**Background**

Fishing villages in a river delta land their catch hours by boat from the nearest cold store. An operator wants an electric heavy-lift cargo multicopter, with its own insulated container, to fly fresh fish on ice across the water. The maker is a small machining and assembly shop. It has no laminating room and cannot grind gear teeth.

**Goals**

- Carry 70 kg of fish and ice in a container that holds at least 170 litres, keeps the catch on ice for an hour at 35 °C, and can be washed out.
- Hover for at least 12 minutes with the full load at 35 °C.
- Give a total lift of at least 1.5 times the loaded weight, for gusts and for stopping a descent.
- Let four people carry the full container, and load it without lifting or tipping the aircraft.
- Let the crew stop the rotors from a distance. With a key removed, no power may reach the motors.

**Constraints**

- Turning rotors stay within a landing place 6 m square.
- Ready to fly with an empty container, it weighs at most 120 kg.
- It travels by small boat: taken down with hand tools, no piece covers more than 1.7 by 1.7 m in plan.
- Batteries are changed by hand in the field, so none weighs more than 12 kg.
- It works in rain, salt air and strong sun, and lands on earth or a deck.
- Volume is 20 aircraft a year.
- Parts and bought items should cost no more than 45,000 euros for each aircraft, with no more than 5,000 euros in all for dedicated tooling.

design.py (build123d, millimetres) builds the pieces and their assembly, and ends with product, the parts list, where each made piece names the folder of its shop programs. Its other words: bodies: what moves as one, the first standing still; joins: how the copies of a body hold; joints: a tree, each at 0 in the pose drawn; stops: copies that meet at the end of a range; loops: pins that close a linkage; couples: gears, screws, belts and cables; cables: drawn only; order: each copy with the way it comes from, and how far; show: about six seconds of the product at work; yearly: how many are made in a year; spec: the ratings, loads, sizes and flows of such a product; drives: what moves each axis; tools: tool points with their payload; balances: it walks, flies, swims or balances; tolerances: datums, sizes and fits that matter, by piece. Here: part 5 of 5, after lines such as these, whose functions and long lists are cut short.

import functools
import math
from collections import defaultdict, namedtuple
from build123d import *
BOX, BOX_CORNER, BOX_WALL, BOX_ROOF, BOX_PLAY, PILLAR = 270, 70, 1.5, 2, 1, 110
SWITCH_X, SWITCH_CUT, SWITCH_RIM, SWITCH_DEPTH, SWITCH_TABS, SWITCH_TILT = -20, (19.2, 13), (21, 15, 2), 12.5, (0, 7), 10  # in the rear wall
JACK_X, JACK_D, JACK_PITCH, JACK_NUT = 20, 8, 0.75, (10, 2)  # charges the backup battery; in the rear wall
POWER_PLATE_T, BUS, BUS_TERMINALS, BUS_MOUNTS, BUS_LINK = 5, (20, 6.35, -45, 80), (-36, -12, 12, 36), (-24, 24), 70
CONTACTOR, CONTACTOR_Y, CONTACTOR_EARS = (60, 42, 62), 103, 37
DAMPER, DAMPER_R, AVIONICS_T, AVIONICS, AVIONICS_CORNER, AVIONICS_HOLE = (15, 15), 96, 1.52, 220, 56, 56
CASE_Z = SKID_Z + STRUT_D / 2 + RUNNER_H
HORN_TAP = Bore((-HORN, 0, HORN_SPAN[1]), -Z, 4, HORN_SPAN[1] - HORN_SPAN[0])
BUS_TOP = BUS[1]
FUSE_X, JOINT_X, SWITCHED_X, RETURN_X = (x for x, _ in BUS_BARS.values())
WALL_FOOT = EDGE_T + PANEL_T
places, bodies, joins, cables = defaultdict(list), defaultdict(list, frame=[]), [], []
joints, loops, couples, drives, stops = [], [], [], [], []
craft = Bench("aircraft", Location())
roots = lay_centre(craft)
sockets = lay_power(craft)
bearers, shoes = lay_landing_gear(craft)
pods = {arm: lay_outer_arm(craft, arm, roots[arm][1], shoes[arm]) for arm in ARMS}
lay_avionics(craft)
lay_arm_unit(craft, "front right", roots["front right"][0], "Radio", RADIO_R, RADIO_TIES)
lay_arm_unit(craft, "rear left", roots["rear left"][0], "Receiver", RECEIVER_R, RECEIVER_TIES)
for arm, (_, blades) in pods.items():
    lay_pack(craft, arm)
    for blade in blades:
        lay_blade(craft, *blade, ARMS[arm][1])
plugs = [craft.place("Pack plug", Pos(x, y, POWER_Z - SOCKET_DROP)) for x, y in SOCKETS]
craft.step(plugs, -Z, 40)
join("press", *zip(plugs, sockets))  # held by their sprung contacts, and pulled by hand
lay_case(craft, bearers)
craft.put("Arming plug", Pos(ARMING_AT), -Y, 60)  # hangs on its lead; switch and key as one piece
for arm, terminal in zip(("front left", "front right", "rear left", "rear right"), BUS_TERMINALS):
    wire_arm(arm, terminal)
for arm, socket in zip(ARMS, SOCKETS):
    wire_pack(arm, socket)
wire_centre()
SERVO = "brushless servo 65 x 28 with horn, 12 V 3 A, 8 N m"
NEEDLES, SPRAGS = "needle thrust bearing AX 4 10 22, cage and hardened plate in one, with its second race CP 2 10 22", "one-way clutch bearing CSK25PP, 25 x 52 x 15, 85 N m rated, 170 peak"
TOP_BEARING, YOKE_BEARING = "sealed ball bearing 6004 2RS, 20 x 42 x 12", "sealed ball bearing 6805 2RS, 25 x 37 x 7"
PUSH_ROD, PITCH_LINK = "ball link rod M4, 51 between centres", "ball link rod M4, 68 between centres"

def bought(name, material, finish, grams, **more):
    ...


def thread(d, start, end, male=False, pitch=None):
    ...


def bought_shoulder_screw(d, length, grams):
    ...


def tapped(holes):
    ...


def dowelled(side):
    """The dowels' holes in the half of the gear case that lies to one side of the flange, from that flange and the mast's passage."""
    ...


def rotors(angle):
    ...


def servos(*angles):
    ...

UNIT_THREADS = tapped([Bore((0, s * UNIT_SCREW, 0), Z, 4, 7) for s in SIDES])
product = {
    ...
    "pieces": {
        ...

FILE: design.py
        "Key 8x15": bought("square-ended flat key DIN6885-3 B 8 x 5 x 15, hardened", "alloy steel 42CrMo4", "bright steel", 4.7),
        "Key 6x15": bought("square-ended flat key DIN6885-3 B 6 x 4 x 15, hardened", "alloy steel 42CrMo4", "bright steel", 2.8),
        "Servo case": bought(SERVO, "aluminium", "black anodised", 170),
        "Servo horn": bought(SERVO, "aluminium", "red anodised aluminium", 10, threads=tapped([HORN_TAP])),
        "Push rod": bought(PUSH_ROD, "steel and PA6", "black plastic", 6),
        "Pitch link": bought(PITCH_LINK, "steel and PA6", "black plastic", 8),
        "Pitch link clockwise": bought(PITCH_LINK, "steel and PA6", "black plastic", 8),
        "Push rod ball": bought(PUSH_ROD, "steel", "chrome", 2),
        "Pitch link ball": bought(PITCH_LINK, "steel", "chrome", 2),
        "Bearing 6004 outer ring": bought(TOP_BEARING, "bearing steel 100Cr6", "bright steel", 45),
        "Bearing 6004 inner ring": bought(TOP_BEARING, "bearing steel 100Cr6", "bright steel", 24),
        "Bearing 6003 outer ring": {"bought": "BEARING 6003"},
        "Bearing 6003 inner ring": {"bought": "BEARING 6003"},
        "Bearing 6002 outer ring": {"bought": "BEARING 6002"},
        "Bearing 6002 inner ring": {"bought": "BEARING 6002"},
        "Bearing 6900 outer ring": {"bought": "BEARING 6900"},
        "Bearing 6900 inner ring": {"bought": "BEARING 6900"},
        "Bearing 6805 outer ring": bought(YOKE_BEARING, "bearing steel 100Cr6", "bright steel", 14),
        "Bearing 6805 inner ring": bought(YOKE_BEARING, "bearing steel 100Cr6", "bright steel", 8),
        "Thrust race": bought(NEEDLES, "bearing steel 100Cr6", "ground steel", 4.7),
        "Thrust needles": bought(NEEDLES, "bearing steel 100Cr6", "bright steel", 7),
        "Mast circlip": bought("bore circlip DIN 472 35 x 1.5, groove 37 x 1.6", "spring steel", "blackened steel", 3.3, flexible=True),
        "Layshaft shim": bought("shim ring 15 x 20 x 1", "steel", "bright steel", 1),
        "Shaft snap ring": bought("snap ring without lugs WR25, 25 x 1.2, groove 24 x 1.3", "spring steel", "blackened steel", 1.1, flexible=True),
        "Bore snap ring": bought("snap ring without lugs BR37, 37 x 1.5, groove 38 x 1.6", "spring steel", "blackened steel", 2.9, flexible=True),
        "Key 5x14": bought("parallel key DIN6885 A 5 x 5 x 14, steel C45", "steel C45", "bright steel", 2.5),
        "Key 3x16": bought("parallel key DIN6885 A 3 x 3 x 16, steel C45", "steel C45", "bright steel", 1.1),
        "Skid cap": bought("rubber ferrule for tube 32", "rubber", "black rubber", 18),
        "Battery pack": bought("lithium polymer pack 24S 88.8 V 17 Ah with protection and thermistor", "lithium cells in a case", "#1c1c1e plastic", 9500),
        "Pack strap": bought("webbing strap 30 mm with cam buckle", "fabric", "black fabric", 45, flexible=True),
        "Rack spacer": bought("aluminium round spacer M5 x 20, plain, outside 10", "aluminium", "aluminium", 3),
        "Pack socket": bought("anti-spark battery inlet with shrouded pins, 2 poles, 8 mm, 150 A", "PA6", "black plastic", 25),
        "Pack plug": bought("anti-spark battery plug with finger-safe sleeve contacts, 2 poles, 8 mm, 150 A", "PA6", "black plastic", 25),
        "Cable lug": bought("cable lug 16 mm2, M6, 90 degrees", "copper", "tin", 7),
        "Arm fuse": bought("cable limiter fuse 150 A 125 V DC, crimped on 16 mm2, M6, 90 degrees", "copper", "tin", 22),
        "Main fuse": bought("bolt-down fuse 400 A 125 V DC, M6 at 50", "copper", "grey plastic", 30),
        "Current shunt": bought("current shunt 500 A with sensor", "copper", "black plastic", 70),
        "Contactor": bought("DC contactor 350 A 120 V, coil 12 V 4 W", "copper and PBT", "black plastic", 400, threads=[thread(6, (JOINT_X, BUS_LINK - CONTACTOR_Y, BUS_TOP), (JOINT_X, BUS_LINK - CONTACTOR_Y, 0))]),
        "Precharge resistor": bought("aluminium-clad resistor 220 ohm 50 W", "aluminium", "gold", 30),
        "Precharge relay": bought("precharge relay 10 A 120 V DC, coil 12 V 1 W with diode", "copper and PBT", "black plastic", 22),
        "Charge socket": bought("panel charge socket 5.5 x 2.1, 5 A, fused", "brass", "nickel", 4, threads=[thread(JACK_D, (0, 0, 0), (0, 0, -8), True, JACK_PITCH)]),
        "Charge socket nut": bought("panel nut M8 x 0.75", "brass", "nickel", 0.6, threads=[thread(JACK_D, (0, 0, 0), (0, 0, JACK_NUT[1]), False, JACK_PITCH)]),
        "Pillar": bought("hexagon standoff M5 x 110, 8 across flats", "aluminium", "aluminium", 15, threads=[thread(5, (0, 0, 0), (0, 0, 15)), thread(5, (0, 0, PILLAR), (0, 0, PILLAR - 15))]),
        "Damper": bought("rubber vibration mount 15 x 15, M4 stud and M4 hole", "steel and rubber", "black rubber", 7.6, threads=[thread(4, (0, 0, 0), (0, 0, -10), male=True), thread(4, (0, 0, DAMPER[1]), (0, 0, DAMPER[1] - 6))]),
        "Flight controller": bought("flight controller with inertial sensors, barometer and compass, 5 V 3 W", "aluminium", "orange plastic", 110, threads=UNIT_THREADS),
        "Converter": bought("DC converter 60-120 V to 13 V 15 A, fused, with ORing output", "aluminium", "aluminium", 230, threads=UNIT_THREADS),
        "Backup battery": bought("lithium polymer pack 3S 11.1 V 2.2 Ah with protection and thermistor", "lithium cells", "blue plastic", 180),
        "Backup tie": bought("releasable nylon cable tie, 7.6 wide, 200 long", "PA6", "black plastic", 3, flexible=True),
        "Board post": {"bought": "STANDOFF M3x10"},
        "Status lamp": bought("panel indicator lamp 8 mm, LED, 12 V", "PC", "grey plastic", 3),
        "Grommet": bought("push-in cable bush with a retaining bead, bore 12, for a hole of 16 in a wall of 1.5", "rubber", "black rubber", 1.2),
        "Arming plug": bought("in-line arming switch with pull-out key, 12 V 5 A", "PA6", "black plastic", 15),
        "Radio": bought("telemetry and control radio with built-in aerials and a latched stop output, 12 V 5 W", "ABS", "#1c1c1e plastic", 420),
        "Receiver": bought("satellite receiver with compass, 5 V 1 W", "ABS", "#1c1c1e plastic", 110),
        "Radio tie": bought("nylon cable tie, 7.6 wide, 550 long", "PA6", "white plastic", 7, flexible=True),
        "Receiver tie": bought("nylon cable tie, 7.6 wide, 450 long", "PA6", "black plastic", 6, flexible=True),
        "Rivet": bought("aluminium blind rivet 4 x 10", "aluminium", "aluminium", 0.8, set=True),
        "Long rivet": bought("aluminium blind rivet 4 x 12", "aluminium", "aluminium", 0.5, set=True),
        "Sleeve rivet": bought("aluminium blind rivet 4 x 8", "aluminium", "black anodised", 0.4, set=True),
        "Rack rivet": bought("aluminium blind rivet 4 x 8", "aluminium", "aluminium", 0.4, set=True),
        "Root rivet": bought("aluminium structural blind rivet 5 x 30", "aluminium", "aluminium", 1.8, set=True),
        "Case handle": bought("carrying loop of padded webbing 38 mm, 0.7 m, with two riveting plates", "PP", "black fabric", 75),
        "Tub handle": bought("sprung drop handle for cases, plate 80 x 56, rated 400 N", "aluminium", "aluminium", 60),
        "Latch": bought("toggle latch 60 long, for cases", "stainless steel", "stainless steel", 16),
        "Catch plate": bought("catch plate for a toggle latch", "stainless steel", "stainless steel", 7),
        "Lashing strap": bought("polyester webbing 30 mm, 4.6 m", "fabric", "#e08a62 fabric", 165, flexible=True),
        "Lid strap": bought("polyester webbing 30 mm, 0.2 m", "fabric", "black fabric", 7, flexible=True),
        "Cap screw M3x8": {"bought": "ISO4762 M3x8"},
        "Cap screw M4x16": {"bought": "ISO4762 M4x16"},
        "Cap screw M4x20": {"bought": "ISO4762 M4x20"},
        "Cap screw M4x30": {"bought": "ISO4762 M4x30"},
        "Cap screw M5x25": {"bought": "ISO4762 M5x25"},
        "Cap screw M5x70": {"bought": "ISO4762 M5x70"},
        "Cap screw M5x120": {"bought": "ISO4762 M5x120"},
        "Cap screw M6x8": {"bought": "ISO4762 M6x8"},
        "Cap screw M6x14": {"bought": "ISO4762 M6x14"},
        "Cap screw M6x16": {"bought": "ISO4762 M6x16"},
        "Cap screw M6x25": {"bought": "ISO4762 M6x25"},
        "Cap screw M6x55": {"bought": "ISO4762 M6x55"},
        "Cap screw M6x100": {"bought": "ISO4762 M6x100"},
        "Shoulder screw 6x25": bought_shoulder_screw(6, 25, 9.4),
        "Shoulder screw 8x35": bought_shoulder_screw(8, 35, 21),
        "Shoulder screw 10x12": bought_shoulder_screw(10, 12, 21),
        "Button screw M4x6": {"bought": "ISO7380 M4x6", "finish": "stainless steel"},
        "Button screw M4x10": {"bought": "ISO7380 M4x10", "finish": "stainless steel"},
        "Button screw M4x12": {"bought": "ISO7380 M4x12", "finish": "stainless steel"},
        "Button screw M4x16": {"bought": "ISO7380 M4x16", "finish": "stainless steel"},
        "Button screw M5x12": {"bought": "ISO7380 M5x12", "finish": "stainless steel"},
        "Button screw M5x16": {"bought": "ISO7380 M5x16", "finish": "stainless steel"},
        "Button screw M5x30": {"bought": "ISO7380 M5x30", "finish": "stainless steel"},
        "Button screw M8x16": {"bought": "ISO7380 M8x16", "finish": "stainless steel"},
        "Sunk screw M3x16": {"bought": "ISO10642 M3x16"},
        "Sunk screw M4x10": {"bought": "ISO10642 M4x10"},
        "Sunk screw M4x16": {"bought": "ISO10642 M4x16"},
        "Sunk screw M5x16": {"bought": "ISO10642 M5x16"},
        "Set screw M5x6": {"bought": "ISO4026 M5x6"},
        "Tapping screw 3.5x13": {"bought": "TAPPING 3.5x13"},
        "Locknut M3": {"bought": "ISO10511 M3"},
        "Locknut M4": {"bought": "ISO10511 M4"},
        "Locknut M5": {"bought": "ISO10511 M5"},
        "Locknut M6": {"bought": "ISO10511 M6"},
        "Washer M5": {"bought": "ISO7089 M5"},
        "Washer M6": {"bought": "ISO7089 M6"},
        "Dowel 3x14": {"bought": "ISO2338 3x14"},
        "Dowel 4x12": {"bought": "ISO2338 4x12"},
        "Dowel 5x60": {"bought": "ISO2338 5x60"},
    },
    "bodies": dict(bodies),
    "joins": joins,
    "joints": joints,
    "tolerances": {"Gear case": dowelled(-1), "Gear cover": dowelled(1)},
    "stops": stops,
    "loops": loops,
    "couples": couples,
    "drives": drives,
    "cables": cables,
    "order": craft.steps,
    "tools": [{"on": "Floor panel-1", "at": [0, 0, CASE_Z + WALL_FOOT], "payload_kg": 70}],
    "balances": True,
    "show": [
        {"move": {**rotors(120), "backup switch": 2 * SWITCH_TILT}, "seconds": 1.5},
        {"move": {**rotors(320), **servos(-35, -35, -35, -35)}, "seconds": 1.5, "steady": True},
        {"move": {**rotors(520), **servos(-15, -15, -35, -35)}, "seconds": 1.5, "steady": True},
        {"move": {**rotors(720), **servos(0, 0, 0, 0)}, "seconds": 1.5, "steady": True},
    ],
    "spec": {"grams": 94000, "volts": 88.8},
}
